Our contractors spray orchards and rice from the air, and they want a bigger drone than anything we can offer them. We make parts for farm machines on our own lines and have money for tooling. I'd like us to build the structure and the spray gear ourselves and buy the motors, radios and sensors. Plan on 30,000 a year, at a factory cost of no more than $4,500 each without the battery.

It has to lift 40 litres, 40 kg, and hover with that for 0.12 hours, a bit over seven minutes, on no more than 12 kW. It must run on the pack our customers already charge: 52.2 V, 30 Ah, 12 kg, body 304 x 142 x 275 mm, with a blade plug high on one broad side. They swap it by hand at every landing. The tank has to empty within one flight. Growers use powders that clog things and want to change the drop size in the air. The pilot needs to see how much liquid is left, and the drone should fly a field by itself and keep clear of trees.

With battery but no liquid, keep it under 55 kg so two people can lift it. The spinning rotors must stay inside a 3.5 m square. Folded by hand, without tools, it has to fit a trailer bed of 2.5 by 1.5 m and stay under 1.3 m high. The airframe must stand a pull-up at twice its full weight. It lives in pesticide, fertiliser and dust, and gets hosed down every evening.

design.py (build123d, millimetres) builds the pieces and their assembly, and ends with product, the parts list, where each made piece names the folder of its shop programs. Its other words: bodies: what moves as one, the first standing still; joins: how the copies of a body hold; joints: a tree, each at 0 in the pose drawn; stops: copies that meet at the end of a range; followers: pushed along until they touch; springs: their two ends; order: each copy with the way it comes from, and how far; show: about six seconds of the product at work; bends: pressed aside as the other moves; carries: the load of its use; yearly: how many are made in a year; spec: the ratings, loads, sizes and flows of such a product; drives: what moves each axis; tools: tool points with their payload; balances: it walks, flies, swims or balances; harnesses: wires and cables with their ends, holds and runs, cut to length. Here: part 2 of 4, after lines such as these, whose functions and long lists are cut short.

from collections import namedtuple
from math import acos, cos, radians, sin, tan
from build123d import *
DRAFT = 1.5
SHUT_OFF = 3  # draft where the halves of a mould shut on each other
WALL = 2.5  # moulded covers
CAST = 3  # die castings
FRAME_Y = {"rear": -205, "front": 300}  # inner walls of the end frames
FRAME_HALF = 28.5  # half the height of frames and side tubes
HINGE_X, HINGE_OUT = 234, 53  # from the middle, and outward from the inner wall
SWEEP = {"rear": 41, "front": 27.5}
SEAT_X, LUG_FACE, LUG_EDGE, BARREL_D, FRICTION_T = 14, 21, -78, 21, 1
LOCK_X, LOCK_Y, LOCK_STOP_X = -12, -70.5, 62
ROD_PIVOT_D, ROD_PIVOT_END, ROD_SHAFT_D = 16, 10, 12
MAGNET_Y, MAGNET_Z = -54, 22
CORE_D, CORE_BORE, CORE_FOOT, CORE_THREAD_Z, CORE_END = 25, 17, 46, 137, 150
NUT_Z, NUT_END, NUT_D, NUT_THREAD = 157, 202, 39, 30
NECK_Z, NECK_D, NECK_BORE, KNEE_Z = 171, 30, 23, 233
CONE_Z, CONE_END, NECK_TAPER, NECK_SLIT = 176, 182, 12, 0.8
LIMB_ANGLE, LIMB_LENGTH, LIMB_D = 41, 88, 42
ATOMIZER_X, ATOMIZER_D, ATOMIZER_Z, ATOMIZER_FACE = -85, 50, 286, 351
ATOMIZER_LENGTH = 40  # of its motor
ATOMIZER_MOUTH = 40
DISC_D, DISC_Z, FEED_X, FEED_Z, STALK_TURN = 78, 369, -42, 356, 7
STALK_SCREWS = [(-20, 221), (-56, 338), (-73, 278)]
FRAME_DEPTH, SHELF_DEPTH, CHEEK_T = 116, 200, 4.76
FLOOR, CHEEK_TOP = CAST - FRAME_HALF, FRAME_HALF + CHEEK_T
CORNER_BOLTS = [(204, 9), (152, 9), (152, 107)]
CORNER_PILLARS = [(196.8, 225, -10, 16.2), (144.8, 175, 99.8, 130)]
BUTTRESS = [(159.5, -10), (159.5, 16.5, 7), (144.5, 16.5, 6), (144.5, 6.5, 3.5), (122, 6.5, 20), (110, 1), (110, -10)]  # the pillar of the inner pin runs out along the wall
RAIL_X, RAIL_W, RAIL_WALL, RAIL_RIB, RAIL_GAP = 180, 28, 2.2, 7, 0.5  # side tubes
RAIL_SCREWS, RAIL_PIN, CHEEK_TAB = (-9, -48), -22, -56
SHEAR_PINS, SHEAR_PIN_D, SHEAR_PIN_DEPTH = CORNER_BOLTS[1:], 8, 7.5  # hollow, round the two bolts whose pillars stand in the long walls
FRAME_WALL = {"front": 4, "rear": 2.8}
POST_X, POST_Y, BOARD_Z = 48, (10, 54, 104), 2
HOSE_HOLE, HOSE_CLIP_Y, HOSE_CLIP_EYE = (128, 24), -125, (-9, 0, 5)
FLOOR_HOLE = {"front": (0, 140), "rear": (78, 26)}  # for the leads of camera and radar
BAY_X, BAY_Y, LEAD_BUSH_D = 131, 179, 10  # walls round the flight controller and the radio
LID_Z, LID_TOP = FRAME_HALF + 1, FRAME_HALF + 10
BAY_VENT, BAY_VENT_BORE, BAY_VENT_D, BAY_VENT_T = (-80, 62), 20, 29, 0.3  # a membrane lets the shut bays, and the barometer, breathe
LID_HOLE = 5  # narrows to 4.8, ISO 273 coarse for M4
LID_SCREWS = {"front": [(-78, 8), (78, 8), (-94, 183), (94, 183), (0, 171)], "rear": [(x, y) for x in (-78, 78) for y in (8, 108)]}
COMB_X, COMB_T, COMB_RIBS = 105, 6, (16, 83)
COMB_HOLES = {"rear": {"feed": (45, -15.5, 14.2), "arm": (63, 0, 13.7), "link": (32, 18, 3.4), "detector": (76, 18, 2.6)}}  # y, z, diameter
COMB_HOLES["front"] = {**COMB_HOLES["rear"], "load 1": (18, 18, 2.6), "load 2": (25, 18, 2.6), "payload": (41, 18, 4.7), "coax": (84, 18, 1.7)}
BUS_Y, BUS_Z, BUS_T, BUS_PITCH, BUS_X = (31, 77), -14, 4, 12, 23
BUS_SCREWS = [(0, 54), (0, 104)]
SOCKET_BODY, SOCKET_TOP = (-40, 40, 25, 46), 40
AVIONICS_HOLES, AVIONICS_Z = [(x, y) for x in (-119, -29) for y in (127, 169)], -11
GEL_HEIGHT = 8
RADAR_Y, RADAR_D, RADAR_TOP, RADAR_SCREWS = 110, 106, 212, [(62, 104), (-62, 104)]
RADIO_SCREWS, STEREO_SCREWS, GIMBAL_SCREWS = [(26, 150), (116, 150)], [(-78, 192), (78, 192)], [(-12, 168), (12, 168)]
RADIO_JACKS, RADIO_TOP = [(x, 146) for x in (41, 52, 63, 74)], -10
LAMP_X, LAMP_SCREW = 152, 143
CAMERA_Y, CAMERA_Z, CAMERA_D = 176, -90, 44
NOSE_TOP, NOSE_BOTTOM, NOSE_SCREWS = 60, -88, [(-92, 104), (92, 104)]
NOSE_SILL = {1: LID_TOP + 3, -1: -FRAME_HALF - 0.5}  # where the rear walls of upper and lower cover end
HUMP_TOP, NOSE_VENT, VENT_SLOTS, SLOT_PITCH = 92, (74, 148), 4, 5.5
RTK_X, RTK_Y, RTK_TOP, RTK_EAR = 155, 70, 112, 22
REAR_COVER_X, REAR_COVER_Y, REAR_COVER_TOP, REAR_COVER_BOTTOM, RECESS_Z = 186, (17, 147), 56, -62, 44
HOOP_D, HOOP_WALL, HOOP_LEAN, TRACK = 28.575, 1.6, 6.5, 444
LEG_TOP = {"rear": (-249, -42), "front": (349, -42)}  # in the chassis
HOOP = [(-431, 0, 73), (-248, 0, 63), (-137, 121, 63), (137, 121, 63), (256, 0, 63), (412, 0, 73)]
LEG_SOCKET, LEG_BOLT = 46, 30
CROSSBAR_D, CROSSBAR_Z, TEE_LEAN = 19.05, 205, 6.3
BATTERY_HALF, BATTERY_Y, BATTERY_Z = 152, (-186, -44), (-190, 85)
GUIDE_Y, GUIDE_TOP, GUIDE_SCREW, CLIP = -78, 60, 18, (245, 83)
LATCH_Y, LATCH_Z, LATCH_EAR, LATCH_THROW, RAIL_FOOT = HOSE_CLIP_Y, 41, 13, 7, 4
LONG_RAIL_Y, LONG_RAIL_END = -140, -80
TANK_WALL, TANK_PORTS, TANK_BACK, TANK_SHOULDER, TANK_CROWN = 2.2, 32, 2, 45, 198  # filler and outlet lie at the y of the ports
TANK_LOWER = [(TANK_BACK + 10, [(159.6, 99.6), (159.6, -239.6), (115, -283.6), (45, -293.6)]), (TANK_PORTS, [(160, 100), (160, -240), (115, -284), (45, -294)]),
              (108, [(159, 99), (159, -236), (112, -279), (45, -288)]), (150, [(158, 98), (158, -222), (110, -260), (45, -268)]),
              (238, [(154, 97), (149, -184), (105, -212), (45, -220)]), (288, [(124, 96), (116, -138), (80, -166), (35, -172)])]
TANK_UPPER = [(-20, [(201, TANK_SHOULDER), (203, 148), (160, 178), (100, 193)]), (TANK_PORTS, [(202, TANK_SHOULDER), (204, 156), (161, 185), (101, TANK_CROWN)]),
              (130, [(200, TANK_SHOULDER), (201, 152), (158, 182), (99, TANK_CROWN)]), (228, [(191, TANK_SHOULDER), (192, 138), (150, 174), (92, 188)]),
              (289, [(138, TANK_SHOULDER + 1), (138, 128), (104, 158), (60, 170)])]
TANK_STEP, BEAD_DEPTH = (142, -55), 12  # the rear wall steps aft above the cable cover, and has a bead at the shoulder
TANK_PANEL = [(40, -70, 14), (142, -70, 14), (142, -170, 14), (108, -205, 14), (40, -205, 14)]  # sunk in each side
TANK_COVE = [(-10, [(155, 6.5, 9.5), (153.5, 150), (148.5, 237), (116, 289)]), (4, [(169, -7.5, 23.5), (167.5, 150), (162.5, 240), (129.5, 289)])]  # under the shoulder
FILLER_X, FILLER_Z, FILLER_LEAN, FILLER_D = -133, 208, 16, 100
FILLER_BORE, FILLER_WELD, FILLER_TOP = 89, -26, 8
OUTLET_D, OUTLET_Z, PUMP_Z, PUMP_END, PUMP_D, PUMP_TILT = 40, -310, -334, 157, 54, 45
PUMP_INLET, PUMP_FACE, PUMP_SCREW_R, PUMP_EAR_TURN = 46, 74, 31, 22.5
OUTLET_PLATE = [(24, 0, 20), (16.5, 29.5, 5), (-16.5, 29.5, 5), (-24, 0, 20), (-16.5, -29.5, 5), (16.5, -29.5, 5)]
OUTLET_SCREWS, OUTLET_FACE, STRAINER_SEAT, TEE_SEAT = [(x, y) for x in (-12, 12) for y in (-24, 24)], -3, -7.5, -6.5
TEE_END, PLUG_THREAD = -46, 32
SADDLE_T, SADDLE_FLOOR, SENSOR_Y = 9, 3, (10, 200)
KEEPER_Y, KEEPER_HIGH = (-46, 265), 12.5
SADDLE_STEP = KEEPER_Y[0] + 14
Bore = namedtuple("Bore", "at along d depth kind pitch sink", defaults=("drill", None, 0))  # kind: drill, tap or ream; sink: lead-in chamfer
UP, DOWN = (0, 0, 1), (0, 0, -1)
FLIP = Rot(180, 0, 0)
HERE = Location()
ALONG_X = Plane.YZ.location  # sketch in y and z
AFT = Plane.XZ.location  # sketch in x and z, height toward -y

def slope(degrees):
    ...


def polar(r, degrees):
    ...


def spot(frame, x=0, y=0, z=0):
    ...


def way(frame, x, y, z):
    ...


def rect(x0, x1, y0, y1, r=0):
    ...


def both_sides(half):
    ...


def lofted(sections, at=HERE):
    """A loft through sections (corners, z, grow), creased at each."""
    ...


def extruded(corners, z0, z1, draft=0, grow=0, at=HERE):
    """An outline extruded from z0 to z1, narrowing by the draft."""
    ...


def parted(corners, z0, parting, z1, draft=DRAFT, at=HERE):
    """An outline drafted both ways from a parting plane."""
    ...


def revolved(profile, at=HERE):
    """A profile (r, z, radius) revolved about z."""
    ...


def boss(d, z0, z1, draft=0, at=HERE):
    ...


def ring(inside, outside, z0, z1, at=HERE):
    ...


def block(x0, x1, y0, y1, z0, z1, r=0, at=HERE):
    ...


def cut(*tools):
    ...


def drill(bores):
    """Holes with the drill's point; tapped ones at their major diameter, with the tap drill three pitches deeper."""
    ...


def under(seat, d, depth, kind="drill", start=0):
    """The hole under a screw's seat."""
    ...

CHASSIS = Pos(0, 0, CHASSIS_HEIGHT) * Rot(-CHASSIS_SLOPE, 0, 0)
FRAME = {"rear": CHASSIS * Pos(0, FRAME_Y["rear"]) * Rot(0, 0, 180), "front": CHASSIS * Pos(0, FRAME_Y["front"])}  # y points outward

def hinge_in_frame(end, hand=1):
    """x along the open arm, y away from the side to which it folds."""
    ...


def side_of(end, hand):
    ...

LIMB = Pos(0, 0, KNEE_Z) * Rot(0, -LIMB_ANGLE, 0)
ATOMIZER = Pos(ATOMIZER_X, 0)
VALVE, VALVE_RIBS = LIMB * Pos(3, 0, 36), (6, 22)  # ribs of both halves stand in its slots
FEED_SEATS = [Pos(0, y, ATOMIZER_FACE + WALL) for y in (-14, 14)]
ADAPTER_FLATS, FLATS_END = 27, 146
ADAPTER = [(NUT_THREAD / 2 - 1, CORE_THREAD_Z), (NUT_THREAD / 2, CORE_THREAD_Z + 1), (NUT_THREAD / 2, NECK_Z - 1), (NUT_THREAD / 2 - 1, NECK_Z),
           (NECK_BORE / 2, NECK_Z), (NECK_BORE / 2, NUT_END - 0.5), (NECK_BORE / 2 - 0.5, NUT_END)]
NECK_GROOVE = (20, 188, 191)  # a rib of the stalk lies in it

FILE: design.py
ADAPTER_FLOOR = CORE_END + 3


def make_stalk_adapter():
    """It turns in the stalk while the nut is slack: a spanner screws it onto the core, and stalk, hose and leads stand still."""
    with BuildPart() as adapter:
        add(revolved([(0, CORE_THREAD_Z), *ADAPTER, (0, NUT_END)]))
        cut(*[block(-20, 20, s * ADAPTER_FLATS / 2, s * 20, CORE_THREAD_Z, FLATS_END) for s in (-1, 1)])
        cut(boss(CORE_BORE, CORE_THREAD_Z, NUT_END), boss(24, CORE_THREAD_Z, ADAPTER_FLOOR))
        cut(ring(NECK_GROOVE[0], NECK_D, *NECK_GROOVE[1:]), boss(24.4, ADAPTER_FLOOR - 3, ADAPTER_FLOOR))
    return adapter.part


NUT_BORES = [Bore((0, 0, NUT_Z), UP, NUT_THREAD, 15, "tap", 1.5)]


def neck_cone(z):
    return NECK_D / 2 + (z - CONE_Z) * slope(NECK_TAPER), z


def make_stalk_nut(raw=False):
    """Screwed down, its cone squeezes the stalk's slit neck onto the adapter, so that the stalk stays pointing as set."""
    r = NUT_D / 2
    with BuildPart() as nut:
        add(revolved([(14.2, NUT_Z), (r - 0.6, NUT_Z), (r - 1.1, NUT_END - 6), (r - 1.3, NUT_END), (16.75, NUT_END),
                      neck_cone(CONE_END + 1.3), neck_cone(CONE_Z + 1.6), (NECK_D / 2 + 0.22, NUT_Z + 12), (14, NUT_Z + 12)]))
        with PolarLocations(r - 0.9, 24):
            add(boss(2.4, NUT_Z, NUT_END - 12, 0.6))  # grip ribs
        if not raw:
            drill(NUT_BORES)
    return nut.part


def stalk_skin(wall=0):
    r, limb, body = (NECK_BORE if wall else NECK_D) / 2, LIMB_D / 2 - wall, ATOMIZER_D / 2 - wall
    knee = NECK_D / 2 + 1 - wall
    with BuildPart() as skin:
        add(boss(2 * r, NECK_Z - wall, KNEE_Z))
        if not wall:
            add(revolved([(0, CONE_Z - 1), neck_cone(CONE_Z - 1), neck_cone(CONE_END), (r - 0.5, CONE_END + 2.5), (0, CONE_END + 2.5)]))
        add(revolved([(0, -knee), (knee - 0.8, -knee, knee - 1), (limb + 1, LIMB_LENGTH + limb, limb - 1), (0, LIMB_LENGTH + limb)], LIMB))
        add(revolved([(0, ATOMIZER_Z + wall - 1.5), (2.5, ATOMIZER_Z + wall - 1.5), (body, ATOMIZER_Z + wall + 2, 12 - wall), (body, ATOMIZER_FACE + wall), (0, ATOMIZER_FACE + wall)], ATOMIZER))
    return skin.part


def make_stalk_half(side):
    """Side 1 takes the screws' heads, side -1 their threads."""
    across = Rot(-90 * side, 0, 0)
    with BuildPart() as half:
        add(stalk_skin())
        for x, z in STALK_SCREWS:
            add(boss(9.5, 0, 5 if side > 0 else 9, DRAFT, Pos(x, 0, z) * across))
        add(extruded([(-12, 214), (-24, 219, 2), (-24, 245), (-12, 245)], 0, -side * WALL, 2, at=AFT))
        add(extruded([(-82, 290), (-76, 276, 2), (-60, 276), (-60, 290)], 0, -side * WALL, 2, at=AFT))
        cut(stalk_skin(WALL))
        add(ring(NECK_GROOVE[0] + 0.2, NECK_D - 2, NECK_GROOVE[1] + 0.1, NECK_GROOVE[2] - 0.1))
        add(ring(ATOMIZER_MOUTH, ATOMIZER_D - 2, ATOMIZER_FACE - 2, ATOMIZER_FACE, ATOMIZER))  # between motor and feed cap
        cut(block(-130, 40, 0, -side * 40, 150, 380), block(-20, 20, 0, side * NECK_SLIT / 2, NECK_Z - 1, NUT_END + 6))
        for z in VALVE_RIBS:
            add(extruded(rect(-5, 5, -0.8, 0.8), 6, 22, -1, at=VALVE * Pos(0, 0, z) * across) & stalk_skin(1))
        cut(boss(11, 296, 330, at=Pos(FEED_X, 0)))
        for x, z in STALK_SCREWS:
            cut(boss(3.2 if side > 0 else 2.2, 0, 9, -0.8, Pos(x, 0, z) * across))
    return half.part


def make_valve():
    with BuildPart() as valve:
        add(block(-8, 8, -8, 8, 0, 30, 1, VALVE))
        add(boss(10.8, 280, 298, at=Pos(FEED_X, 0)))
        cut(boss(8, 288, 298, at=Pos(FEED_X, 0)), boss(8, 0, 10, at=VALVE * Pos(2, 0)))  # push-in sockets for 8 mm hose
        cut(*[block(-5.1, 5.1, s * 6, s * 9, z - 0.9, z + 0.9, at=VALVE) for z in VALVE_RIBS for s in (-1, 1)])
    return valve.part


def make_atomizer_motor():
    with BuildPart() as motor:
        add(boss(44.6, ATOMIZER_FACE - ATOMIZER_LENGTH, ATOMIZER_FACE - 2))
        add(boss(39.7, ATOMIZER_FACE - 2, ATOMIZER_FACE - 0.05))
        cut(boss(8.1, ATOMIZER_FACE - 30, ATOMIZER_FACE), *[boss(3, 0, -10, at=seat) for seat in FEED_SEATS])
    return motor.part


def make_atomizer_shaft():
    with BuildPart() as shaft:
        add(boss(8, ATOMIZER_FACE - 30, DISC_Z - 5))
        add(boss(6, DISC_Z - 5, DISC_Z + 16))
        cut(block(2.4, 4, -4, 4, DISC_Z - 5, DISC_Z + 16))  # driving flat
    return shaft.part


FEED_BORES = [Bore((34, 0, FEED_Z), (-1, 0, 0), 6, 13.5, "tap")]
FEED_AXIS = Pos(0, 0, FEED_Z) * ALONG_X


def make_feed_cap(raw=False):
    r, z = ATOMIZER_D / 2, ATOMIZER_FACE
    with BuildPart() as cap:
        add(revolved([(4.5, z), (r, z), (r - 0.3, z + 11.5), (r - 2.3, z + 11.5), (r - WALL, z + WALL, 1), (4.5, z + WALL)]))
        add(extruded([(-5.2, z), (5.2, z), (4.9, z + 10.5, 4), (-4.9, z + 10.5, 4)], 9, 34, at=ALONG_X))
        cut(boss(4.8, 35, 11.5, 0.8, FEED_AXIS), boss(4.6, FEED_Z - 1, z + 12, -1, Pos(14, 0)))  # inlet, and outlet over the discs
        with Locations(*FEED_SEATS):
            cut(boss(3.4, 1, -4))
        if not raw:
            drill(FEED_BORES)
    return cap.part


def make_elbow():
    reach = FEED_X - ATOMIZER_X
    with BuildPart() as elbow:
        add(revolved([(0, 22), (3, 22), (3, 34), (5, 34), (5, reach), (0, reach)], FEED_AXIS))
        add(revolved([(0, -28), (5.5, -28), (7.5, -22, 2), (7.5, -10, 2), (6, -7), (6, 6, 3), (0, 6)], Pos(reach, 0, FEED_Z)))
        cut(boss(4, 21, reach, at=FEED_AXIS), boss(5, -29, 2.5, at=Pos(reach, 0, FEED_Z)))
    return elbow.part


def make_lower_disc():
    r = DISC_D / 2
    with BuildPart() as disc:
        add(revolved([(0, DISC_Z - 5), (5.5, DISC_Z - 5), (5.7, DISC_Z, 1), (r, DISC_Z), (r - 0.5, DISC_Z + 2), (8, DISC_Z + 2, 2), (6, DISC_Z + 8), (0, DISC_Z + 8)]))
        with PolarLocations(0, 24):
            add(block(19, r - 1, -0.6, 0.6, DISC_Z - 2.5, DISC_Z + 0.5))  # ribs between the channels to the rim
        cut(boss(6.1, DISC_Z - 6, DISC_Z + 9) - block(2.45, 4, -4, 4, DISC_Z - 6, DISC_Z + 9))
    return disc.part


def make_upper_disc():
    with BuildPart() as disc:
        add(ring(35, DISC_D, DISC_Z - 4.3, DISC_Z - 2.5))
    return disc.part


# ---------------------------------------------------------------- chassis

def mirrored(points):
    return [(s * x, y) for x, y in points for s in (1, -1)]


def board_holes(end):
    return mirrored([(POST_X, y) for y in (POST_Y[1:] if end == "rear" else POST_Y[:2])])


def cover_seat(x, y, z, up):
    """On the drafted top or bottom of the rear cover."""
    return Pos(x, y, z - up * (y - REAR_COVER_Y[0]) * slope(DRAFT)) * Rot(-up * DRAFT, 0, 0) * (HERE if up > 0 else FLIP)


REAR_COVER_SEATS = [*[cover_seat(x, 121, RECESS_Z, 1) for x in (-40, 40)], *[cover_seat(x, 74, REAR_COVER_BOTTOM, -1) for x in (-105, 105)]]
SHELF_SCREWS = [*RADIO_SCREWS, *STEREO_SCREWS, *mirrored([(LAMP_X, LAMP_SCREW)])]
LAMP_LEAD, STEREO_LEAD = (160, 14), (-60, 7)
WALL_BUSHES = [*[Pos(s * (BAY_X - 0.5), *LAMP_LEAD) * Rot(0, -90 * s, 0) for s in (-1, 1)], Pos(STEREO_LEAD[0], BAY_Y - 0.5, STEREO_LEAD[1]) * AFT]  # z into the bay


def lid_screws(end):
    return LID_SCREWS[end] + (RADAR_SCREWS + NOSE_SCREWS if end == "front" else [])


def frame_posts(end):
    """Tapped posts: place, height, thread."""
    posts = [(p, BOARD_Z, 3) for p in board_holes(end)] + [(p, FRAME_HALF, 4) for p in lid_screws(end)]
    if end == "rear":
        return posts + [(p, BOARD_Z, 4) for p in mirrored([(POST_X, POST_Y[0])])]
    return posts + [(p, AVIONICS_Z - GEL_HEIGHT, 3) for p in AVIONICS_HOLES]


def frame_bores(end):
    bores = [Bore((x, y, FRAME_HALF), DOWN, 6.6, 2 * FRAME_HALF + 3) for x, y in mirrored(CORNER_BOLTS)]
    bores += [Bore((*p, up * FRAME_HALF), (0, 0, -up), SHEAR_PIN_D, SHEAR_PIN_DEPTH + 0.5) for p in mirrored(SHEAR_PINS) for up in (1, -1)]
    bores += [Bore((*p, z), DOWN, d, 9, "tap") for p, z, d in frame_posts(end)]
    bores += [Bore((*p, FLOOR), DOWN, 4, 9, "tap") for p in BUS_SCREWS + (SHELF_SCREWS if end == "front" else [])]
    below = GIMBAL_SCREWS + NOSE_SCREWS if end == "front" else mirrored([(POST_X, POST_Y[1])])
    bores += [Bore((*p, -FRAME_HALF), UP, 4, 9, "tap") for p in below]
    return bores + ([under(seat, 4, 9, "tap", WALL) for seat in REAR_COVER_SEATS] if end == "rear" else [under(seat * FLIP, LEAD_BUSH_D, 5, start=-1) for seat in WALL_BUSHES])


def make_end_frame(end, raw=False):
    plan = both_sides([(213, 0, 7), (213, 30, 8), (166, 80, 8), (159, FRAME_DEPTH, 8)])
    with BuildPart() as frame:
        add(extruded(plan, -FRAME_HALF, FRAME_HALF, 0.8))
        cut(extruded(plan, FRAME_HALF, FLOOR, 1, -FRAME_WALL[end]))
        cut(extruded(rect(156, 220, 22, 98), FRAME_HALF + 1, FLOOR, 1.3))  # toward the arms
        cut(extruded(rect(-220, -156, 22, 98), FRAME_HALF + 1, FLOOR, 1.3))
        with Locations((RAIL_X, 0), (-RAIL_X, 0)):
            cut(extruded(rect(-14, 14, -5, 10), FRAME_HALF + 1, -22, 1.3))  # toward the side tubes
        if end == "front":
            shelf = both_sides([(150, FRAME_DEPTH - 4), (168, 140, 8), (168, 158, 8), (100, SHELF_DEPTH, 8)])
            add(extruded(shelf, -FRAME_HALF, FLOOR, 3))
            outside, inside = [both_sides([(BAY_X, FRAME_DEPTH - y), (BAY_X, BAY_Y, 12)]) for y in (2.5, 9)]
            add(extruded(outside, FLOOR - 1, FRAME_HALF, 0.8) - extruded(inside, FRAME_HALF, FLOOR - 1, 0.8, -3.2))
            with Locations(*GIMBAL_SCREWS):
                add(boss(9, FLOOR - 1, FLOOR + 4, 3))
        else:
            with Locations(*mirrored([HOSE_HOLE])):
                cut(extruded(rect(-11, 11, -17, 17, 10), FLOOR + 1, -FRAME_HALF - 1, 4))
            for seat in REAR_COVER_SEATS[2:]:
                add(boss(7.6, -WALL, -34, -1, seat))
            for seat in REAR_COVER_SEATS[:2]:
                add(boss(10, -FRAME_HALF, RECESS_Z, 1, Pos(spot(seat)[:2])) - block(-9, 9, -9, 9, -WALL, 9, at=seat))
                add(extruded(rect(-3.5, 3.5, -7.5, 0), -FRAME_HALF, FRAME_HALF - 2, 1, at=Pos(spot(seat)[:2])))
        cut(boss(LEAD_BUSH_D + 0.2, FLOOR + 1, -FRAME_HALF - 1, 2, Pos(FLOOR_HOLE[end])))
        feet = [*[rect(*box, 6) for box in CORNER_PILLARS], BUTTRESS]
        pillars = [extruded([(s * x, *rest) for x, *rest in foot], FLOOR - 1, FRAME_HALF, 1) for foot in feet for s in (-1, 1)]
        add(Part(pillars) & extruded(plan, -FRAME_HALF, FRAME_HALF, 0.8, -1))
        with Locations(*mirrored(CORNER_BOLTS)):
            cut(revolved([(0, -FRAME_HALF), (3.1, -FRAME_HALF), (2.6, 0), (3.1, FRAME_HALF), (0, FRAME_HALF)]))
        add([boss(d + 6, FLOOR - 1, z, 1, Pos(p)) for p, z, d in frame_posts(end)])
        for (x, y), z, d in frame_posts(end):
            for wall in (1, FRAME_DEPTH - 1, BAY_Y - 2):
                if abs(wall - y) < 10:
                    add(extruded(rect(x - d - 0.4, x + d + 0.4, *sorted((y, wall))), FLOOR - 1, z, 1))  # web from the post to the wall
        with Locations(*mirrored([(COMB_X + s * (COMB_T / 2 + 1.5), y) for s in (-1, 1) for y in COMB_RIBS])):
            add(extruded(rect(-1.5, 1.5, -8, 8), FLOOR - 1, FLOOR + 14, 1))  # ribs beside the combs
        with Locations(*BUS_SCREWS, *(SHELF_SCREWS if end == "front" else [])):
            add(boss(9, FLOOR - 1, FLOOR - 7, 3))
        if not raw:
            drill(frame_bores(end))
    return frame.part


def in_frame(end, x, y):
    """A point of the right-hand hinge, in its end frame."""
    return spot(hinge_in_frame(end) * FLIP, x, y)[:2]


def cheek_outline(end):
    tab, ear = RAIL_W / 2, SEAT_X * slope(45 + SWEEP[end] / 2)
    return [(143, 0, 5), (RAIL_X - tab, 0, 5), (RAIL_X - tab, CHEEK_TAB, 6), (RAIL_X + tab, CHEEK_TAB, 6), (RAIL_X + tab, -20, 10), (216, 0, 10), (224, HINGE_OUT - SEAT_X + 0.5, 5),
            (*in_frame(end, SEAT_X, ear - 0.5), SEAT_X), (*in_frame(end, SEAT_X, -62), 3), (*in_frame(end, LOCK_X, LOCK_Y - 14), 10), (162, FRAME_DEPTH + 1, 6), (143, FRAME_DEPTH + 1, 6)]


def cheek_holes(end):
    """Place, diameter and kind."""
    return [((HINGE_X, HINGE_OUT), 10.1, "drill"), (in_frame(end, LOCK_X, LOCK_Y), ROD_PIVOT_END, "ream"), (in_frame(end, 4, MAGNET_Y), 3.4, "drill"), ((184, 48), 30, "punch"),
            (CORNER_BOLTS[0], 6.6, "punch"), *[(p, SHEAR_PIN_D, "drill") for p in (*SHEAR_PINS, (RAIL_X, RAIL_PIN))],
            *[((RAIL_X, y), 5.5, "punch") for y in (*RAIL_SCREWS, *[KEEPER_Y[1] - FRAME_Y[end]] * (end == "front"))],
            *[((RTK_X, RTK_Y + y), 4, "tap") for y in (-RTK_EAR, RTK_EAR) if end == "rear"], ((RTK_X, RTK_Y), 9.5, "punch")]


def make_cheek(end):
    with BuildPart() as cheek:
        add(extruded(cheek_outline(end), 0, CHEEK_T))
        for place, d, _ in cheek_holes(end):
            with Locations(place):
                Hole(d / 2)
    return cheek.part


RAIL_Y = (FRAME_Y["rear"] + RAIL_GAP, FRAME_Y["front"] - RAIL_GAP)
SENSOR_EAR, SPRAY_EXIT = 21, -30


def rail_section():
    w, h = RAIL_W / 2, FRAME_HALF
    x, z, rib = w - RAIL_WALL, h - 3, h - RAIL_RIB
    return rect(-w, w, -h, h, 2), both_sides([(4, -rib, 1), (7, -z, 1), (x, -z, 1), (x, z, 1), (7, z, 1), (4, rib, 1)])


def rail_bores(side):
    fixings = [*[(y, 5, "tap") for y in RAIL_SCREWS], (RAIL_PIN, SHEAR_PIN_D, "drill")]
    ends = [(y, *hole) for s, *hole in fixings for y in (FRAME_Y["rear"] - s, FRAME_Y["front"] + s)]
    top = ends + [(y, 7, "drill") for y in SENSOR_Y] + [(y, 5, "tap") for y in KEEPER_Y]
    top += [(y + s * ear, 4, "tap") for y, ear in [(GUIDE_Y, GUIDE_SCREW), (LATCH_Y, LATCH_EAR), *[(y, SENSOR_EAR) for y in SENSOR_Y]] for s in (-1, 1)]
    below = ends + [(HOSE_CLIP_Y, 4, "tap")] + ([(SPRAY_EXIT, 12, "drill")] if side < 0 else [])
    return [Bore((0, y, up * FRAME_HALF), (0, 0, -up), d, RAIL_RIB + 2, kind) for up, holes in ((1, top), (-1, below)) for y, d, kind in holes]


def make_side_tube(side):
    outside, inside = rail_section()
    with BuildPart() as tube:
        add(extruded(outside, -RAIL_Y[1], -RAIL_Y[0], at=AFT))
        cut(extruded(inside, -RAIL_Y[1], -RAIL_Y[0], at=AFT))
        drill(rail_bores(side))
    return tube.part


def make_cable_comb(end):
    """A rubber bulkhead: it shuts a frame's middle bay from wall to wall and grips the cables. A knife cut from the edge to each hole lets them in; sealant fills the holes round the bundles."""
    wall, lean = FRAME_WALL[end] - 0.2, (FRAME_HALF - FLOOR) * slope(1)
    with BuildPart() as comb:
        add(extruded([(wall + lean, FLOOR), (FRAME_DEPTH - wall - lean, FLOOR), (FRAME_DEPTH - wall, FRAME_HALF), (wall, FRAME_HALF)], -COMB_T / 2, COMB_T / 2, 0.6))
        cut(*[boss(d, -COMB_T / 2, COMB_T / 2, -0.6, Pos(y, z)) for y, z, d in COMB_HOLES[end].values()])
    return comb.part


def bay_rim(end):
    x, near, far = COMB_X + COMB_T / 2, 0.6, FRAME_DEPTH - 0.6
    return both_sides([(x, near, 3), *([(x, far - 3.2, 1), (BAY_X - 0.6, far - 3.2, 3), (BAY_X - 0.6, BAY_Y - 0.6, 11.4)] if end == "front" else [(x, far, 3)])])


def make_bay_lid(end):
    """Its pillars stop on the frame's posts when the gasket is squeezed by a third."""
    rim, inside = bay_rim(end), LID_TOP - WALL
    with BuildPart() as lid:
        add(lofted([(rim, LID_Z), (rim, LID_TOP - 2.5, -0.2), (rim, LID_TOP, -2.5)]))
        cut(lofted([(rim, LID_Z, -2.2), (rim, inside, -2.6)]))
        with Locations(*lid_screws(end)):
            add(boss(9, LID_TOP, FRAME_HALF, 1))
        if end == "front":
            add([extruded(rect(x - 5, x + 5, BAY_Y - 2.7, y + 5, 1), LID_Z, LID_TOP, 1) for x, y in LID_SCREWS[end] if y > BAY_Y])
        else:
            cut(extruded(rect(*SOCKET_BODY, 3), inside, LID_TOP, grow=0.5))
        with Locations(*lid_screws(end)):
            cut(boss(LID_HOLE, FRAME_HALF, LID_TOP, 0.6))
        cut(boss(BAY_VENT_BORE, LID_TOP, inside, -DRAFT, Pos(BAY_VENT)))
    return lid.part


def make_bay_vent():
    with BuildPart() as vent:
        add(boss(BAY_VENT_D, 0, BAY_VENT_T))
    return vent.part


def make_bay_gasket(end):
    with BuildPart() as gasket:
        add(extruded(bay_rim(end), 0, 1.5, grow=0.3))
        cut(extruded(bay_rim(end), 0, 1.5, grow=-2.6))
    return gasket.part


def make_socket_gasket():
    with BuildPart() as gasket:
        add(extruded(rect(*SOCKET_BODY, 3), 0, 1.5, grow=4))
        cut(extruded(rect(*SOCKET_BODY, 3), 0, 1.5))
    return gasket.part


def make_gel_mount():
    with BuildPart() as mount:
        add(boss(7, -GEL_HEIGHT, 0))
        add(boss(3, -GEL_HEIGHT - 6, -GEL_HEIGHT))
        cut(boss(3, -4, 0))
    return mount.part


def make_bus_fuse():
    with BuildPart() as fuse:
        add(block(-4, 4, -4, 8, 0, 0.8, 1))
        add(block(-5, 5, 5, 17, 0, 8, 1))
        cut(boss(4.3, 0, 1))
    return fuse.part


SOCKET_FUSE = (20, 31, 36, 48, 24, 28)


def make_socket_fuse():
    with BuildPart() as fuse:
        add(block(*SOCKET_FUSE))
    return fuse.part


def make_bush(d, wall, bore):
    """A rubber grommet, with a lip behind the wall."""
    r = d / 2
    with BuildPart() as bush:
        add(revolved([(bore / 2, -2), (r + 2.5, -2, 1), (r + 2.5, 0), (r, 0), (r, wall), (r + 0.4, wall), (r - 0.4, wall + 1.2), (bore / 2, wall + 1.2)]))
    return bush.part


def make_hose_clip():
    with BuildPart() as clip:
        add(block(HOSE_CLIP_EYE[0], 6, -5, 5, 0, 2, 1))
        add(boss(10, -5, 5, at=Pos(HOSE_CLIP_EYE) * AFT))
        cut(boss(8, -5, 5, at=Pos(HOSE_CLIP_EYE) * AFT), boss(4.5, 0, 2))
    return clip.part


BUS_HOLES = [(x, y) for x in (-BUS_X, BUS_X) for y in (-BUS_PITCH, 0, BUS_PITCH)]
BUS_FEED = (0, -BUS_PITCH)
BUS_TAPS = [(0, y - BUS_PITCH) for y in BUS_Y]
BUS_BAR = rect(-30, 30, -19, 19, 3)
BUS_FIXINGS, STRAP_HOLES = [(-8, 10), (8, 10)], [(x, -BUS_PITCH) for x in (-9, 0, 9)]
BUS_BORES = [Bore((*p, BUS_T), DOWN, 4, BUS_T + 2, "tap") for p in BUS_HOLES + STRAP_HOLES]


def on_bars(points):
    return [(x, y + bar) for bar in BUS_Y for x, y in points]


def make_bus_bar():
    """Tapped, so that no contact is clamped through plastic."""
    with BuildPart() as bar:
        add(extruded(BUS_BAR, 0, BUS_T))
        with Locations(*BUS_FIXINGS):
            Hole(4 / 2)
        drill(BUS_BORES)
    return bar.part


def make_bus_carrier():
    """It stands on two feet, and its bosses are blind, so that live screws stay clear of the frame."""
    deck = BUS_Z - BUS_T
    with BuildPart() as carrier:
        add(block(-33, 33, 9, 99, deck - WALL, deck, 4))
        with Locations(*on_bars(BUS_FIXINGS)):
            add(boss(7, deck - 1, FLOOR + 0.2, 2))
            cut(boss(2.4, deck, deck - 6.1, 0.7))
        with Locations(*BUS_SCREWS):
            add(extruded(rect(-30, 30, -6.5, 6.5, 2), deck, FLOOR, 2))
            cut(extruded(rect(-27.5, 27.5, -4.3, 4.3, 1), deck, FLOOR + WALL, 2), boss(4.5, FLOOR, deck))
        with Locations(*on_bars(BUS_HOLES + STRAP_HOLES)):
            cut(boss(5, deck, deck - WALL))
    return carrier.part


def make_battery_socket():
    with BuildPart() as socket:
        add(block(*SOCKET_BODY, 0, SOCKET_TOP, 3))
        add(extruded(rect(*SOCKET_BODY, 3), LID_TOP - WALL - 3, LID_TOP - WALL - 1, grow=4))  # flange for the gasket
        cut(extruded(rect(*SOCKET_FUSE[:4]), SOCKET_FUSE[4] + 0.02, SOCKET_FUSE[5] - 0.02))  # its contacts grip the fuse
        with Locations((0, 35.5)), GridLocations(8, 1, 8, 1):
            add(block(-1, 1, -6, 6, SOCKET_TOP, SOCKET_TOP + 18))  # blades
        for x, y in mirrored([(POST_X, POST_Y[0])]):
            add(extruded([(x - 5, y - 4), (x + 5, y - 4), (0.7 * x + 6, 28), (0.7 * x - 6, 28)], BOARD_Z, BOARD_Z + CAST))
            cut(boss(4.5, 0, 9, at=Pos(x, y)))
        (_, plus), (_, minus) = BUS_TAPS
        add(extruded([(plus - 5, BUS_Z), (30, BUS_Z), (30, 1), (27, 1), (27, BUS_Z + 2), (plus - 5, BUS_Z + 2)], -14, 14, at=ALONG_X))  # straps
        add(extruded([(minus + 6, BUS_Z), (58, BUS_Z), (58, -6), (42, -6), (42, 1), (45, 1), (45, -3.5), (60.5, -3.5), (60.5, BUS_Z + 2), (minus + 6, BUS_Z + 2)], -14, 14, at=ALONG_X))
        with Locations(*on_bars(STRAP_HOLES)):
            cut(boss(4.5, BUS_Z, BUS_Z + 2))
    return socket.part


def make_battery():
    (y0, y1), (z0, z1), x = BATTERY_Y, BATTERY_Z, BATTERY_HALF
    nose = FRAME_Y["rear"] - 47
    with BuildPart() as battery:
        add(block(-x, x, y0, y1, z0, z1, 10))
        with Locations(*[(s * (x - 14), y) for s in (-1, 1) for y in (y0 + 18, y1 - 18)]):
            add(block(-20, 20, -19, 19, z0 - 5, z0 + 16, 9))  # corner bumpers
        add(extruded([(y0 + 5, 60), (nose + 24, 60), (nose + 24, SOCKET_TOP), (nose, SOCKET_TOP), (nose, 70, 5), (y0 + 5, z1)], -44, 44, at=ALONG_X))  # plug
        cut(block(-30, 30, nose + 5, nose + 18, SOCKET_TOP, SOCKET_TOP + 19))
        add(extruded(both_sides([(75, z1 - 1), (62, z1 + 34, 10)]), 96, 120, at=AFT) - extruded(both_sides([(62, z1 - 2), (53, z1 + 24, 6)]), 95, 121, at=AFT))  # handle
        for s in (-1, 1):
            cut(*[block(s * (x - 6), s * (x + 10), y - 8.3, y + 8.3, z0 - 6, GUIDE_TOP) for y in (GUIDE_Y, LONG_RAIL_Y)])
            cut(block(s * (x - 7), s * (x + 1), LATCH_Y - 4.5, LATCH_Y + 4.5, LATCH_Z - 4.2, LATCH_Z + 5))  # for the latch's bolt
            with Locations((s * x, (GUIDE_Y + LONG_RAIL_Y) / 2 + 5)), GridLocations(1, 9, 1, 3):
                cut(block(-4, 4, -2.5, 2.5, z0 + 30, 15))  # cooling fins
    return battery.part

def make_battery_guide(raw=False):
    """Rail for the battery, and cradle for the folded front arm."""
    x, z = CLIP
    rail, foot = BATTERY_HALF - 5.5, FRAME_HALF + CAST
    with BuildPart() as guide:
        add(extruded([(rail + 2, foot - 1), (RAIL_X + 14, foot - 1), (x - 20, z - 29), (x - 20, z + 20), (RAIL_X, GUIDE_TOP - 1, 20), (BATTERY_HALF + 4, GUIDE_TOP - 1), (rail + 2, GUIDE_TOP - 3)], -1.5, 1.5, at=AFT))
        add(lofted([(rect(RAIL_X - 14 + abs(y) / 80, RAIL_X + 14 - abs(y) / 80, FRAME_HALF, foot + (GUIDE_SCREW - 4 - abs(y)) / 100), y) for y in (-25, 0, 25)], AFT))
        add(parted(rect(rail, rail + 4, FRAME_HALF, GUIDE_TOP), -8, 0, 8, 1, AFT))
        add(parted([(RAIL_X + 11, FRAME_HALF + 0.5), (RAIL_X + 17, FRAME_HALF + 0.5), (x - 14, z - 28), (x - 17, z - 25.5)], -8, 0, 8, 1, AFT))
        add(parted([(x + 2, z - 31), (x + 2, z + 31), (x - 31, z + 31, 30), (x - 31, z - 31, 30)], -7, 0, 7, 1, AFT))
        cut(parted([(x + 9, z - 27.2), (x + 9, z + 27.2), (x - 27, z + 27.2, 26), (x - 27, z - 27.2, 26)], -9, 0, 9, -1, AFT))
        if not raw:
            drill(GUIDE_BORES)
    return guide.part


GUIDE_BORES = [Bore((RAIL_X, y, FRAME_HALF + CAST), DOWN, 4.5, CAST + 1) for y in (-GUIDE_SCREW, GUIDE_SCREW)]
RAIL_TOP = FRAME_HALF + RAIL_FOOT
BATTERY_RAIL_BORES = [*[Bore((RAIL_X, y, RAIL_TOP), DOWN, 4.5, RAIL_FOOT + 1) for y in (-LATCH_EAR, LATCH_EAR)], Bore((RAIL_X, 0, -RAIL_TOP), UP, 4.5, RAIL_FOOT + 1)]


def make_battery_rail(side, raw=False):
    """It grips the side tube from above and below. The pack rests on the tops of rails and guides, so that its plug carries nothing."""
    face, tube = BATTERY_HALF - 5.5, RAIL_X - RAIL_W / 2
    web, (near, far) = Pos(0, side * (LONG_RAIL_Y - LATCH_Y)) * AFT, sorted((side * 8, side * -36))
    with BuildPart() as rail:
        add(parted(rect(face, face + 4, LONG_RAIL_END, GUIDE_TOP), -8, 0, 8, 1, web))
        add(extruded([(face + 2, LONG_RAIL_END + 1), (face + 8, LONG_RAIL_END + 1), (tube - 2, 1 - RAIL_TOP), (tube - 2, RAIL_TOP - 1), (face + 8, GUIDE_TOP - 1), (face + 2, GUIDE_TOP - 1)], -1.5, 1.5, at=web))
        add([parted(rect(face + 2, tube - 2, z - 1.5, z + 1.5), -7.5, 0, 7.5, 1, web) for z in (-30, -10, 10, 30)])  # ribs
        add(parted(rect(tube - RAIL_FOOT, RAIL_X + 8, -RAIL_TOP - 1, RAIL_TOP + 1), near, 0, far, 0.6, web) & block(0, 200, -40, 40, -RAIL_TOP, RAIL_TOP))
        cut(block(tube, RAIL_X + 9, -40, 40, -FRAME_HALF, FRAME_HALF))
        if not raw:
            drill(BATTERY_RAIL_BORES)
    return rail.part


LATCH_AXIS = Pos(0, 0, LATCH_Z) * ALONG_X


def make_latch_body():
    with BuildPart() as body:
        add(block(BATTERY_HALF + 8, RAIL_X + 10, -6.5, 6.5, RAIL_TOP, LATCH_Z + 7, 2))
        add(block(RAIL_X - 7, RAIL_X + 7, -LATCH_EAR - 6, LATCH_EAR + 6, RAIL_TOP, RAIL_TOP + 2, 4))
        cut(boss(8.1, BATTERY_HALF, RAIL_X + 11, at=LATCH_AXIS), *[boss(4.5, 0, LATCH_Z, at=Pos(RAIL_X, y)) for y in (-LATCH_EAR, LATCH_EAR)])
    return body.part


def make_latch_bolt():
    """The pack pushes it back by its bevel, and it springs into the pack's pocket."""
    tip, knob = BATTERY_HALF - LATCH_THROW + 1, RAIL_X + 10
    with BuildPart() as bolt:
        add(revolved([(0, tip), (4, tip), (4, knob), (6, knob), (6, knob + 8), (8, knob + 10), (8, knob + 14, 1.5), (0, knob + 14)], LATCH_AXIS))
        cut(extruded([(tip - 1, LATCH_Z - 3.5), (tip + 7.5, LATCH_Z + 5), (tip - 1, LATCH_Z + 5)], -5, 5, at=AFT))
    return bolt.part


# ---------------------------------------------------------------- covers and sensors

def rear_cover_skin(wall=0):
    (y0, y1), x, top, low = REAR_COVER_Y, REAR_COVER_X, REAR_COVER_TOP, REAR_COVER_BOTTOM
    full = both_sides([(x - 40, low, 12), (x, low + 26, 12), (x, top - 30, 12), (x - 20, top, 9)])
    knee = both_sides([(x - 40, low + 17, 12), (x - 5, low + 33, 12), (x - 5, top - 33, 12), (x - 24, top - 3.5, 9)])
    face = both_sides([(x - 42, -31, 6), (x - 23, -24, 6), (x - 23, 13, 6), (x - 30, 20, 6)])
    start, brow = y0 - wall, y1 - 28
    body = lofted([(full, -start, wall * slope(DRAFT) - wall), (full, -brow, (y0 - brow) * slope(DRAFT) - wall), (knee, wall * 0.7 - y1 + 12, -wall), (face, wall - y1, -wall * 0.4)], AFT)
    dip = both_sides([(62, RECESS_Z, 3), (82, top + 8)])  # the recess between the antennas
    scoop = both_sides([(58, y1 - 3), (82, y1 + 18)])
    return body - extruded(dip, -y0 + 5, -y1, -DRAFT, wall - 5 * slope(DRAFT), AFT) - lofted([([(x, y + 4) for x, y in scoop], 18, wall), ([(x * 1.1, y - 21) for x, y in scoop], top + 6, wall)])


def notch(x, half, depth, r):
    mouth = half + depth * slope(SHUT_OFF)
    return [(x - mouth, 0), (x + mouth, 0), (x + half, depth, r), (x - half, depth, r)]


def rear_cover_notches():
    arms = [extruded(rect(s * 170, s * 220, -47, 37), -133, 0, -SHUT_OFF, at=AFT) for s in (-1, 1)]
    legs = [extruded(notch(s * 180, 40, 72, 12), -100, -30) for s in (-1, 1)]
    antennas = [extruded(notch(s * RTK_X, 11, RTK_Y + 11, 10), 30, 100) for s in (-1, 1)]
    return [*arms, *legs, *antennas, extruded(notch(0, 46, 49, 4), 30, 100), extruded(notch(0, 16, 66, 4), -100, -50)]  # battery plug, radar


def make_rear_cover(raw=False):
    with BuildPart() as cover:
        add(rear_cover_skin())
        cut(rear_cover_skin(WALL))
        cut(*rear_cover_notches())
        if not raw:
            drill(rear_cover_bores())
    return cover.part


def rear_cover_bores():
    return [under(seat, 4.5, WALL + 1) for seat in REAR_COVER_SEATS]


def nose_skin(up, wall=0):
    def plan(side, front):
        return both_sides([(182 - side, 2 + front / 9, 10), (182 - side, 166 - front, 22), (125 - side * 0.7, 198 - front, 30), (72 - side * 0.3, 220 - front, 25)])
    rows = [(0, 0, 0), (28, 1.5, 3), (48, 20, 22), (NOSE_TOP, 62, 46)] if up > 0 else [(0, 0, 0), (-50, 2.5, 8), (-76, 22, 34), (NOSE_BOTTOM, 48, 60)]
    lift = [0, 0.4, 0.8, 1]
    skin = lofted([(plan(side, front), z - up * wall * k, -wall * (1 if k < 0.5 else 1.6 - 1.2 * k)) for (z, side, front), k in zip(rows, lift)])
    foot, crown = both_sides([(118, 16 + 0.45 * wall, 10), (118, 150, 20), (62, 194, 20)]), both_sides([(62, 24 + 0.45 * wall, 10), (62, 122, 20), (34, 146, 20)])
    return skin + lofted([(foot, 44 - wall, -0.4 * wall), (crown, HUMP_TOP - wall, -0.4 * wall)]) if up > 0 else skin  # the hump round the radar's foot


def nose_seats(up):
    return on(HERE, NOSE_SCREWS, LID_TOP + WALL) if up > 0 else on(HERE, NOSE_SCREWS, -FRAME_HALF - WALL, FLIP)


def nose_wells(up):
    return [boss(10, 0, 62, -DRAFT, seat) for seat in nose_seats(up)]


def nose_vents():
    grilles = [Pos(s * NOSE_VENT[0], NOSE_VENT[1]) * Rot(0, 0, 51 * s) for s in (-1, 1)]
    return [extruded(rect(-12, 12, -1.5, 1.5, 1), 50, HUMP_TOP, at=grille * slot) for grille in grilles for slot in GridLocations(1, SLOT_PITCH, 1, VENT_SLOTS).local_locations]


def camera_window():
    return extruded(rect(-28, 50, CAMERA_Y - 32, 230, 6), -54, -100, -SHUT_OFF)


def nose_notches(up):
    """Room for the frame, its lid, the hinges and the legs."""
    frame = extruded(rect(-170, 170, -50, 12), up * (FRAME_HALF + 0.5), 0, -SHUT_OFF)
    lid = extruded(rect(-COMB_X - 5, COMB_X + 5, -50, 16), NOSE_SILL[1], 0, -SHUT_OFF)
    hinges = [extruded(rect(s * 137, s * 230, -60, 138.5, 7), 0, 41 if up > 0 else -90, SHUT_OFF) for s in (-1, 1)]
    return [frame, *hinges, *[lid] * (up > 0)]


def make_nose_cover(up):
    with BuildPart() as cover:
        add(nose_skin(up))
        cut(nose_skin(up, WALL))
        for seat in nose_seats(up):
            add(boss(13.5, -WALL, 60, -DRAFT, seat) & nose_skin(up, 1))
            cut(boss(4.5, 1, -4, at=seat))
        cut(*nose_wells(up))
        cut(*nose_notches(up))
        if up > 0:
            add(extruded(rect(-7, 7, 2.4, 5), NOSE_SILL[up], NOSE_SILL[up] + 3, 1))  # gate pad, toward the tank
        for s in (-1, 1):
            cut(extruded(rect(s * LAMP_X - 15.5, s * LAMP_X + 15.5, 155, 210), up * 26, 0, -0.8))
            cut(boss(15, -230, -205, at=Pos(s * 55, 0) * AFT))  # stereo lenses
        cut(*([boss(RADAR_D + 1, 40, HUMP_TOP + 1, at=Pos(0, RADAR_Y)), *nose_vents()] if up > 0 else [camera_window()]))
    return cover.part


def ears(places, z):
    """Lugs of a bought unit, for M4."""
    with Locations(*places):
        add(block(-8, 8, -6, 6, z, z + CAST, 3))
        cut(boss(4.5, z, z + CAST))


RADAR_SOCKET = Rot(0, 0, -25) * Pos(RADAR_D / 2 + 2, 0, 48) * ALONG_X


def make_front_radar():
    r = RADAR_D / 2
    with BuildPart() as radar:
        add(revolved([(0, 42), (r, 42), (r, 100), (r - 1, 101), (r - 2, RADAR_TOP, 10), (0, RADAR_TOP)]))
        add(block(-55, 55, -12, 20, LID_TOP, 43, 3))
        add(boss(10, -4, 0, at=RADAR_SOCKET))
        ears([(x, y - RADAR_Y) for x, y in RADAR_SCREWS], LID_TOP)
    return radar.part


def make_rear_radar():
    with BuildPart() as radar:
        add(extruded([(6, -64), (74, -64), (74, -121, 3), (6, -117, 3)], -38, 38, at=ALONG_X))
        add(block(-15, 15, 20, 64, -65, -FRAME_HALF - 6, 3))
        for s in (-1, 1):
            add(block(s * 8, s * 41, POST_Y[1] - 6, POST_Y[1] + 6, -FRAME_HALF - 8, -FRAME_HALF))
        ears(mirrored([(POST_X, POST_Y[1])]), -FRAME_HALF - CAST)
    return radar.part


def make_rtk_antenna():
    with BuildPart() as antenna:
        add(revolved([(0, CHEEK_TOP), (10, CHEEK_TOP), (10, REAR_COVER_TOP), (25, REAR_COVER_TOP), (24, 80, 6), (17.5, 88), (16.5, RTK_TOP, 5), (0, RTK_TOP)]))
        add(block(-RTK_EAR + 7, RTK_EAR - 7, -6, 6, CHEEK_TOP, CHEEK_TOP + CAST))
        add(boss(8.5, FRAME_HALF, CHEEK_TOP))  # sleeve of its lead
        ears(mirrored([(RTK_EAR, 0)]), CHEEK_TOP)
    return antenna.part


def make_radio():
    with BuildPart() as radio:
        add(block(33, 109, 128, 172, FLOOR, RADIO_TOP, 3))
        with Locations((71, 162)), GridLocations(6, 1, 12, 1):
            add(block(-1, 1, -8, 8, RADIO_TOP, RADIO_TOP + 5))
        ears(RADIO_SCREWS, FLOOR)
    return radio.part


def make_stereo_camera():
    with BuildPart() as unit:
        add(block(-71, 71, 184, 208, FLOOR, 12, 4))
        with Locations((-55, 0), (55, 0)):
            add(boss(14, -219, -207, at=AFT))
        ears(STEREO_SCREWS, FLOOR)
    return unit.part


def make_spotlight():
    with BuildPart() as lamp:
        add(block(-15, 15, FLOOR, -FLOOR, -184, -LAMP_SCREW - 5, 4, AFT))
        with Locations((0, 0, -12), (0, 0, 12)):
            add(revolved([(0, -183), (10, -183), (9, -188, 4), (0, -188)], AFT))
        ears([(0, LAMP_SCREW)], FLOOR)
    return lamp.part


def make_tilt_servo():
    with BuildPart() as servo:
        add(block(-20, 44, CAMERA_Y - 16, CAMERA_Y + 2, -FRAME_HALF - CAST, -FRAME_HALF, 3))
        add(extruded([(CAMERA_Y - 16, -FRAME_HALF - 1), (CAMERA_Y + 2, -FRAME_HALF - 1), (CAMERA_Y + 20, CAMERA_Z - 17, 14), (CAMERA_Y - 17, CAMERA_Z - 17, 14)], 24, 44, at=ALONG_X))
        cut(boss(10.1, 23, 38, at=Pos(0, CAMERA_Y, CAMERA_Z) * ALONG_X))
        with Locations(*GIMBAL_SCREWS):
            cut(boss(4.5, -40, -FRAME_HALF))
    return servo.part


def make_camera():
    r = CAMERA_D / 2
    with BuildPart() as camera:
        add(revolved([(0, -r), (r, -r, 8), (r, r + 1, 3), (5, r + 1), (5, 38), (0, 38)], ALONG_X))
        add(boss(24, -10, -r - 4, at=AFT))
    return camera.part


def make_detector():
    with BuildPart() as detector:
        add(block(-6, 8, -5.5, 5.5, -11, 0, 1))
        cut(boss(3, 0, -7))
    return detector.part


# ---------------------------------------------------------------- landing gear

def hoop_frame(side):
    """x forward, y up along the leaning hoop."""
    lean = Vector(-side * sin(radians(HOOP_LEAN)), 0, cos(radians(HOOP_LEAN)))
    return Plane((side * TRACK / 2, 0, HOOP_D / 2), x_dir=(0, 1, 0), z_dir=Vector(0, 1, 0).cross(lean)).location


def hoop_corners():
    tops = [spot(CHASSIS, 0, *LEG_TOP[end]) for end in ("rear", "front")]
    rear, front = [(y, (z - HOOP_D / 2) / cos(radians(HOOP_LEAN))) for _, y, z in tops]
    return [rear, *HOOP, front]


def leg_in_hoop(end):
    """At the top of a leg: z down along it, x square to the hoop."""
    top, foot = [Vector(c[:2]) for c in hoop_corners()[::1 if end == "rear" else -1][:2]]
    return Plane(top, x_dir=UP, z_dir=foot - top).location


def make_hoop():
    corners = hoop_corners()
    with BuildPart() as hoop:
        with BuildLine() as path:
            FilletPolyline([c[:2] for c in corners], radius=[c[2] for c in HOOP])
        with BuildSketch(Plane(leg_in_hoop("rear"))):
            Circle(HOOP_D / 2)
            Circle(HOOP_D / 2 - HOOP_WALL, mode=Mode.SUBTRACT)
        sweep(path=path.line)
        cut(*[boss(5.5, -20, 20, at=leg_in_hoop(end) * Pos(0, 0, LEG_BOLT) * ALONG_X) for end in LEG_TOP])
    return hoop.part


def frame_in_leg(end, hand):
    return (hoop_frame(side_of(end, hand)) * leg_in_hoop(end)).inverse() * FRAME[end]


def leg_socket_bores(end, hand):
    frame = frame_in_leg(end, hand)
    return [Bore((0, 0, LEG_SOCKET), DOWN, 29, LEG_SOCKET), Bore((20, 0, LEG_BOLT), (-1, 0, 0), 5.5, 42),
            *[under(frame * Pos(hand * x, y, -CHEEK_TOP), 6, 16, "tap") for x, y in CORNER_BOLTS]]


def make_leg_socket(end, hand, raw=False):
    frame = frame_in_leg(end, hand)
    leg = Vector(way(frame.inverse(), *UP))
    flange = [(hand * x, y, r) for x, y, r in [(144, 1, 7), (219, 1, 7), (196, 62, 20), (158, 115, 6), (144, 115, 6)]]
    lower = [(x - 4 * leg.X / leg.Z, y - 4 * leg.Y / leg.Z, r) for x, y, r in flange]
    with BuildPart() as socket:
        add(revolved([(0, -20), (20, -20), (17.5, LEG_SOCKET, 1), (0, LEG_SOCKET)]))
        add(lofted([(rect(-20.5, 20.5, -6.5, 6.5, 1), -20), (rect(-19.9, 19.9, -5.5, 5.5, 1), LEG_BOLT + 7)]))  # seats of the cross bolt
        for x, y in CORNER_BOLTS:
            foot = Plane(spot(frame, hand * x + 6 * leg.X / leg.Z, y + 6 * leg.Y / leg.Z, -CHEEK_TOP), x_dir=(*way(frame, *UP)[:2], 0), z_dir=UP)
            add(extruded(rect(-7, 7, -4.9, 4.9, 4.5), -4, 12, 1, at=foot.location))
        cut(block(-300, 300, -50, 200, -CHEEK_TOP, 0, at=frame))
        add(lofted([(flange, -CHEEK_TOP), (lower, -CHEEK_TOP - 4, -0.3)], frame))
        cut(boss(27.8, LEG_SOCKET, 0, 1), boss(22, 1, -25, 2))
        if not raw:
            drill(leg_socket_bores(end, hand))
    return socket.part


def tee_frame(end, side):
    """Where a crossbar meets a leg: x along the bar, y up the leg."""
    leg = hoop_frame(side) * leg_in_hoop(end)
    down = Vector(way(leg, *UP))
    inward = Vector(-side, 0, 0)
    return Plane(leg.position + down * (CROSSBAR_Z - leg.position.Z) / down.Z, x_dir=inward, z_dir=down.cross(inward)).location


TEE_BOLTS = [(25.5, 18.5, 4), (21.5, -19, 4), (42, 0, 13)]  # place and half grip
CROSSBAR_HALF = round(tee_frame("rear", 1).position.X, 1)


def make_tee_half(up):
    leg = Rot(0, 0, -TEE_LEAN) * AFT
    with BuildPart() as half:
        add(revolved([(0, -28.5), (17.3, -28.5, 1), (17.3, 28.5, 1), (0, 28.5)], leg))
        add(revolved([(0, 0), (12.5, 0), (12.5, 52, 1), (0, 52)], ALONG_X))
        add(extruded([(8, -27), (25, -27, 6), (42, -8), (42, 8), (31, 25, 6), (14, 25)], 0, up * 4, 3))
        add(boss(13, up * 9, up * 13, 20, Pos(TEE_BOLTS[2][:2])))
        cut(block(-40, 60, -40, 40, up * 0.2, -up * 30), boss(HOOP_D + 0.1, -40, 40, at=leg), boss(CROSSBAR_D + 0.05, 0, 60, at=ALONG_X))
        cut(*[boss(4.5, -20, 20, at=Pos(x, y)) for x, y, _ in TEE_BOLTS])
    return half.part


def crossbar_bores():
    return [Bore((s * (CROSSBAR_HALF - TEE_BOLTS[2][0]), 0, CROSSBAR_D / 2), DOWN, 4.5, CROSSBAR_D + 2) for s in (-1, 1)]


def make_crossbar():
    with BuildPart() as bar:
        with BuildSketch(Plane.YZ):
            Circle(CROSSBAR_D / 2)
            Circle(CROSSBAR_D / 2 - HOOP_WALL, mode=Mode.SUBTRACT)
        extrude(amount=CROSSBAR_HALF - 17, both=True)
        drill(crossbar_bores())
    return bar.part


# ---------------------------------------------------------------- tank and pumps

FILLER = Pos(FILLER_X, TANK_PORTS, FILLER_Z) * Rot(0, -FILLER_LEAN, 0)
OUTLET = Pos(0, TANK_PORTS, OUTLET_Z)
BREATHER = Pos(0, 120, TANK_CROWN)  # in the hole of the blow pin
BACK = Pos(0, TANK_BACK) * AFT  # on the tank's rear wall: x across, y up, z aft
PUMPS = [Plane((0, TANK_PORTS, PUMP_Z), x_dir=(0, -1, 0), z_dir=(s, 0, 0)).location for s in (-1, 1)]  # x aft, z outward
VOLUTES = [pump * Rot(0, 0, -s * PUMP_TILT) for pump, s in zip(PUMPS, (-1, 1))]  # x along the outlet
PUMP_FEET = mirrored([(-126, PUMP_Z)])
PUMP_EARS = [polar(PUMP_SCREW_R, PUMP_EAR_TURN + 90 * k) for k in range(4)]


def tank_skin(wall=0):
    def stations(rows):
        full = [(both_sides([(x, z, 16) for x, z in half]), (0.4 * wall if y > 100 else 0) - y, -wall) for y, half in rows]
        (back, y0, _), (front, y1, _) = full[0], full[-1]
        return [(back, y0 + 10 - wall, -10), (back, y0 + 7 - 0.7 * wall, -3 - 0.7 * wall), *full[:-1], (front, y1 + 0.2 * wall, -0.8 * wall), (front, y1 - 5 + 0.6 * wall, -9 - 0.3 * wall)]

    spout, aft, (wide, low) = OUTLET_D / 2 - wall, TANK_UPPER[0][0] - 10, TANK_STEP
    step = both_sides([(wide, low, 16), (wide, TANK_SHOULDER - 5), (wide + 21, TANK_SHOULDER + 16), (wide + 21, TANK_SHOULDER + 40)])
    with BuildPart() as skin:
        add(lofted(stations(TANK_LOWER), AFT))
        add(lofted(stations(TANK_UPPER), AFT))
        add(lofted([(both_sides(half), TANK_SHOULDER + z, -1.4 * wall) for z, half in TANK_COVE]))
        add(lofted([(step, -TANK_BACK - 1 - wall, 7 - 0.4 * wall), (step, 6 - TANK_BACK - 0.4 * wall, -wall), (step, -aft - 5 - 0.4 * wall, -wall), (step, -aft - wall, -5 - 0.4 * wall)], AFT))
        cut(extruded([(aft - 3, -17), (aft + BEAD_DEPTH, -7, 5), (aft + BEAD_DEPTH, 7, 5), (aft - 3, 17)], -210, 210, grow=wall, at=Pos(0, 0, TANK_SHOULDER + 35) * ALONG_X))
        cut(extruded(rect(-140, FILLER_D / 2 + 8, -140, FILLER_D / 2 + 8, FILLER_D / 2), FILLER_WELD - wall, 20, -30, 0.6 * wall, FILLER))  # seat of the filler neck
        add(revolved([(0, wall), (spout, wall, 5 - 0.7 * wall), (spout, 13.2 + 0.4 * wall), (spout + 9, 22.2 + 0.4 * wall), (0, 30)], OUTLET))
        cut(*[lofted([(TANK_PANEL, s * (154 - wall), 0.4 * wall), (TANK_PANEL, s * (162 - wall), 8 + 0.4 * wall)], ALONG_X) for s in (-1, 1)])
    return skin.part


TANK_BORES = [Bore(spot(OUTLET), UP, 25, TANK_WALL + 3), under(FILLER, FILLER_BORE, TANK_WALL + 3, start=-FILLER_WELD), under(BREATHER, 6, TANK_WALL + 3)]


def make_tank():
    with BuildPart() as tank:
        add(tank_skin())
        cut(tank_skin(TANK_WALL))
        drill(TANK_BORES)
    return tank.part


def make_filler_neck():
    """It has the cap's thread and the gasket's seat."""
    with BuildPart() as neck:
        add(revolved([(FILLER_BORE / 2 + 0.3, FILLER_WELD), (FILLER_D / 2, FILLER_WELD), (FILLER_D / 2, FILLER_TOP, 0.5), (FILLER_BORE / 2, FILLER_TOP, 0.5)]))
    return neck.part


CAP_RIM, CAP_THREAD, CAP_FLOOR = FILLER_TOP - 20, FILLER_TOP - 10, FILLER_TOP + 2
CAP_RELIEF = (FILLER_D + 0.4, CAP_FLOOR - 5.2, CAP_FLOOR - 0.2)  # the gasket sits in it


def make_tank_cap(raw=False):
    r = FILLER_D / 2
    with BuildPart() as cap:
        add(revolved([(r + 0.4, CAP_RIM), (r + 4, CAP_RIM), (r + 3.4, 13, 3), (12, 13, 2), (10, 20, 3), (0, 20), (0, 17.5), (8, 17.5, 1), (9.5, CAP_FLOOR),
                      (r - 1.85, CAP_FLOOR), (r - 1.7, CAP_THREAD), (r + 0.25, CAP_THREAD)]))
        with PolarLocations(r + 3.5, 12):
            add(extruded(rect(-2, 4, -2.2, 2.2, 1.2), CAP_RIM, CAP_FLOOR, 1))  # grips
        if not raw:
            cut(boss(FILLER_D, CAP_RIM, CAP_RELIEF[1]), boss(*CAP_RELIEF))
    return cap.part


def make_breather():
    with BuildPart() as valve:
        add(revolved([(2, 1), (5, 1, 0.6), (5, 0), (3.1, 0), (3.1, -TANK_WALL), (3.4, -TANK_WALL), (2.6, -7), (2, -7)]))
    return valve.part


def make_load_sensor():
    with BuildPart() as sensor:
        add(block(-15, 15, -13.5, 13.5, 0, 6, 4))
        add(boss(14, 6, TANK_SHOULDER - SADDLE_FLOOR - FRAME_HALF, 10))
        add(boss(6.6, 0, -RAIL_RIB))  # sleeve of its lead
        ears(mirrored([(SENSOR_EAR, 0)]), 0)
    return sensor.part


def saddle_step():
    return extruded(rect(-50, 50, SADDLE_STEP - 70, SADDLE_STEP), 0, -5, SHUT_OFF)


def make_tank_saddle():
    """Welded under the tank's shoulder, it spreads the load. Its sockets leave 4 all round for the tank's scatter, and its eyes lie under the keepers' heads."""
    rear, front = KEEPER_Y
    step, floor = SADDLE_STEP, SADDLE_FLOOR
    bays = [(step + 3, SENSOR_Y[0] - 14), *[(y + 1.5, y + 39.75) for y in [SENSOR_Y[0] + 12.5 + 41.25 * k for k in range(4)]], (SENSOR_Y[1] + 14, front + 10)]
    with BuildPart() as saddle:
        add(extruded(rect(-13.5, 13.5, rear - 13, front + 13, 5), 0, -SADDLE_T, DRAFT))
        cut(saddle_step(), *[extruded(rect(-10.5, 10.5, *bay, 2), -SADDLE_T, -floor, DRAFT) for bay in bays])
        with Locations(*[(0, y) for y in SENSOR_Y]):
            cut(extruded(rect(-10.8, 10.8, -11.2, 11.2, 2), -SADDLE_T, -floor, 3))
        with Locations(*[(0, y) for y in KEEPER_Y]):
            cut(boss(18.4, -SADDLE_T, 0, DRAFT))
    return saddle.part


def make_tank_keeper():
    """Its head stands 1 above the saddle: it holds the tank down, and takes none of its weight."""
    with BuildPart() as keeper:
        add(revolved([(2.8, 0), (4.6, 0), (4.8, KEEPER_HIGH), (12, KEEPER_HIGH), (11.9, KEEPER_HIGH + WALL, 1), (2.6, KEEPER_HIGH + WALL)]))
    return keeper.part


def make_outlet_flange():
    """Welded on the tank's spout."""
    r = OUTLET_D / 2 + 0.5
    with BuildPart() as flange:
        add(extruded(OUTLET_PLATE, OUTLET_FACE, 0, DRAFT))
        add(revolved([(r, -1), (r + 2.5, -1), (r + 2.3, 9), (r + 0.2, 9)]))
        with Locations(*OUTLET_SCREWS):
            add(boss(8.4, -1, 9, 1))
            cut(boss(2.7, OUTLET_FACE, 9, -0.7))
        cut(boss(25, OUTLET_FACE, 0, -DRAFT))
    return flange.part


def tee_bores():
    return [*[Bore((s * PUMP_INLET, 0, PUMP_Z - OUTLET_Z), (-s, 0, 0), 20, 14, sink=1) for s in (-1, 1)], *[Bore((*p, OUTLET_FACE), DOWN, 4, 6) for p in OUTLET_SCREWS],
            Bore((0, 0, TEE_END), UP, PLUG_THREAD, 11, "tap", 1.5)]
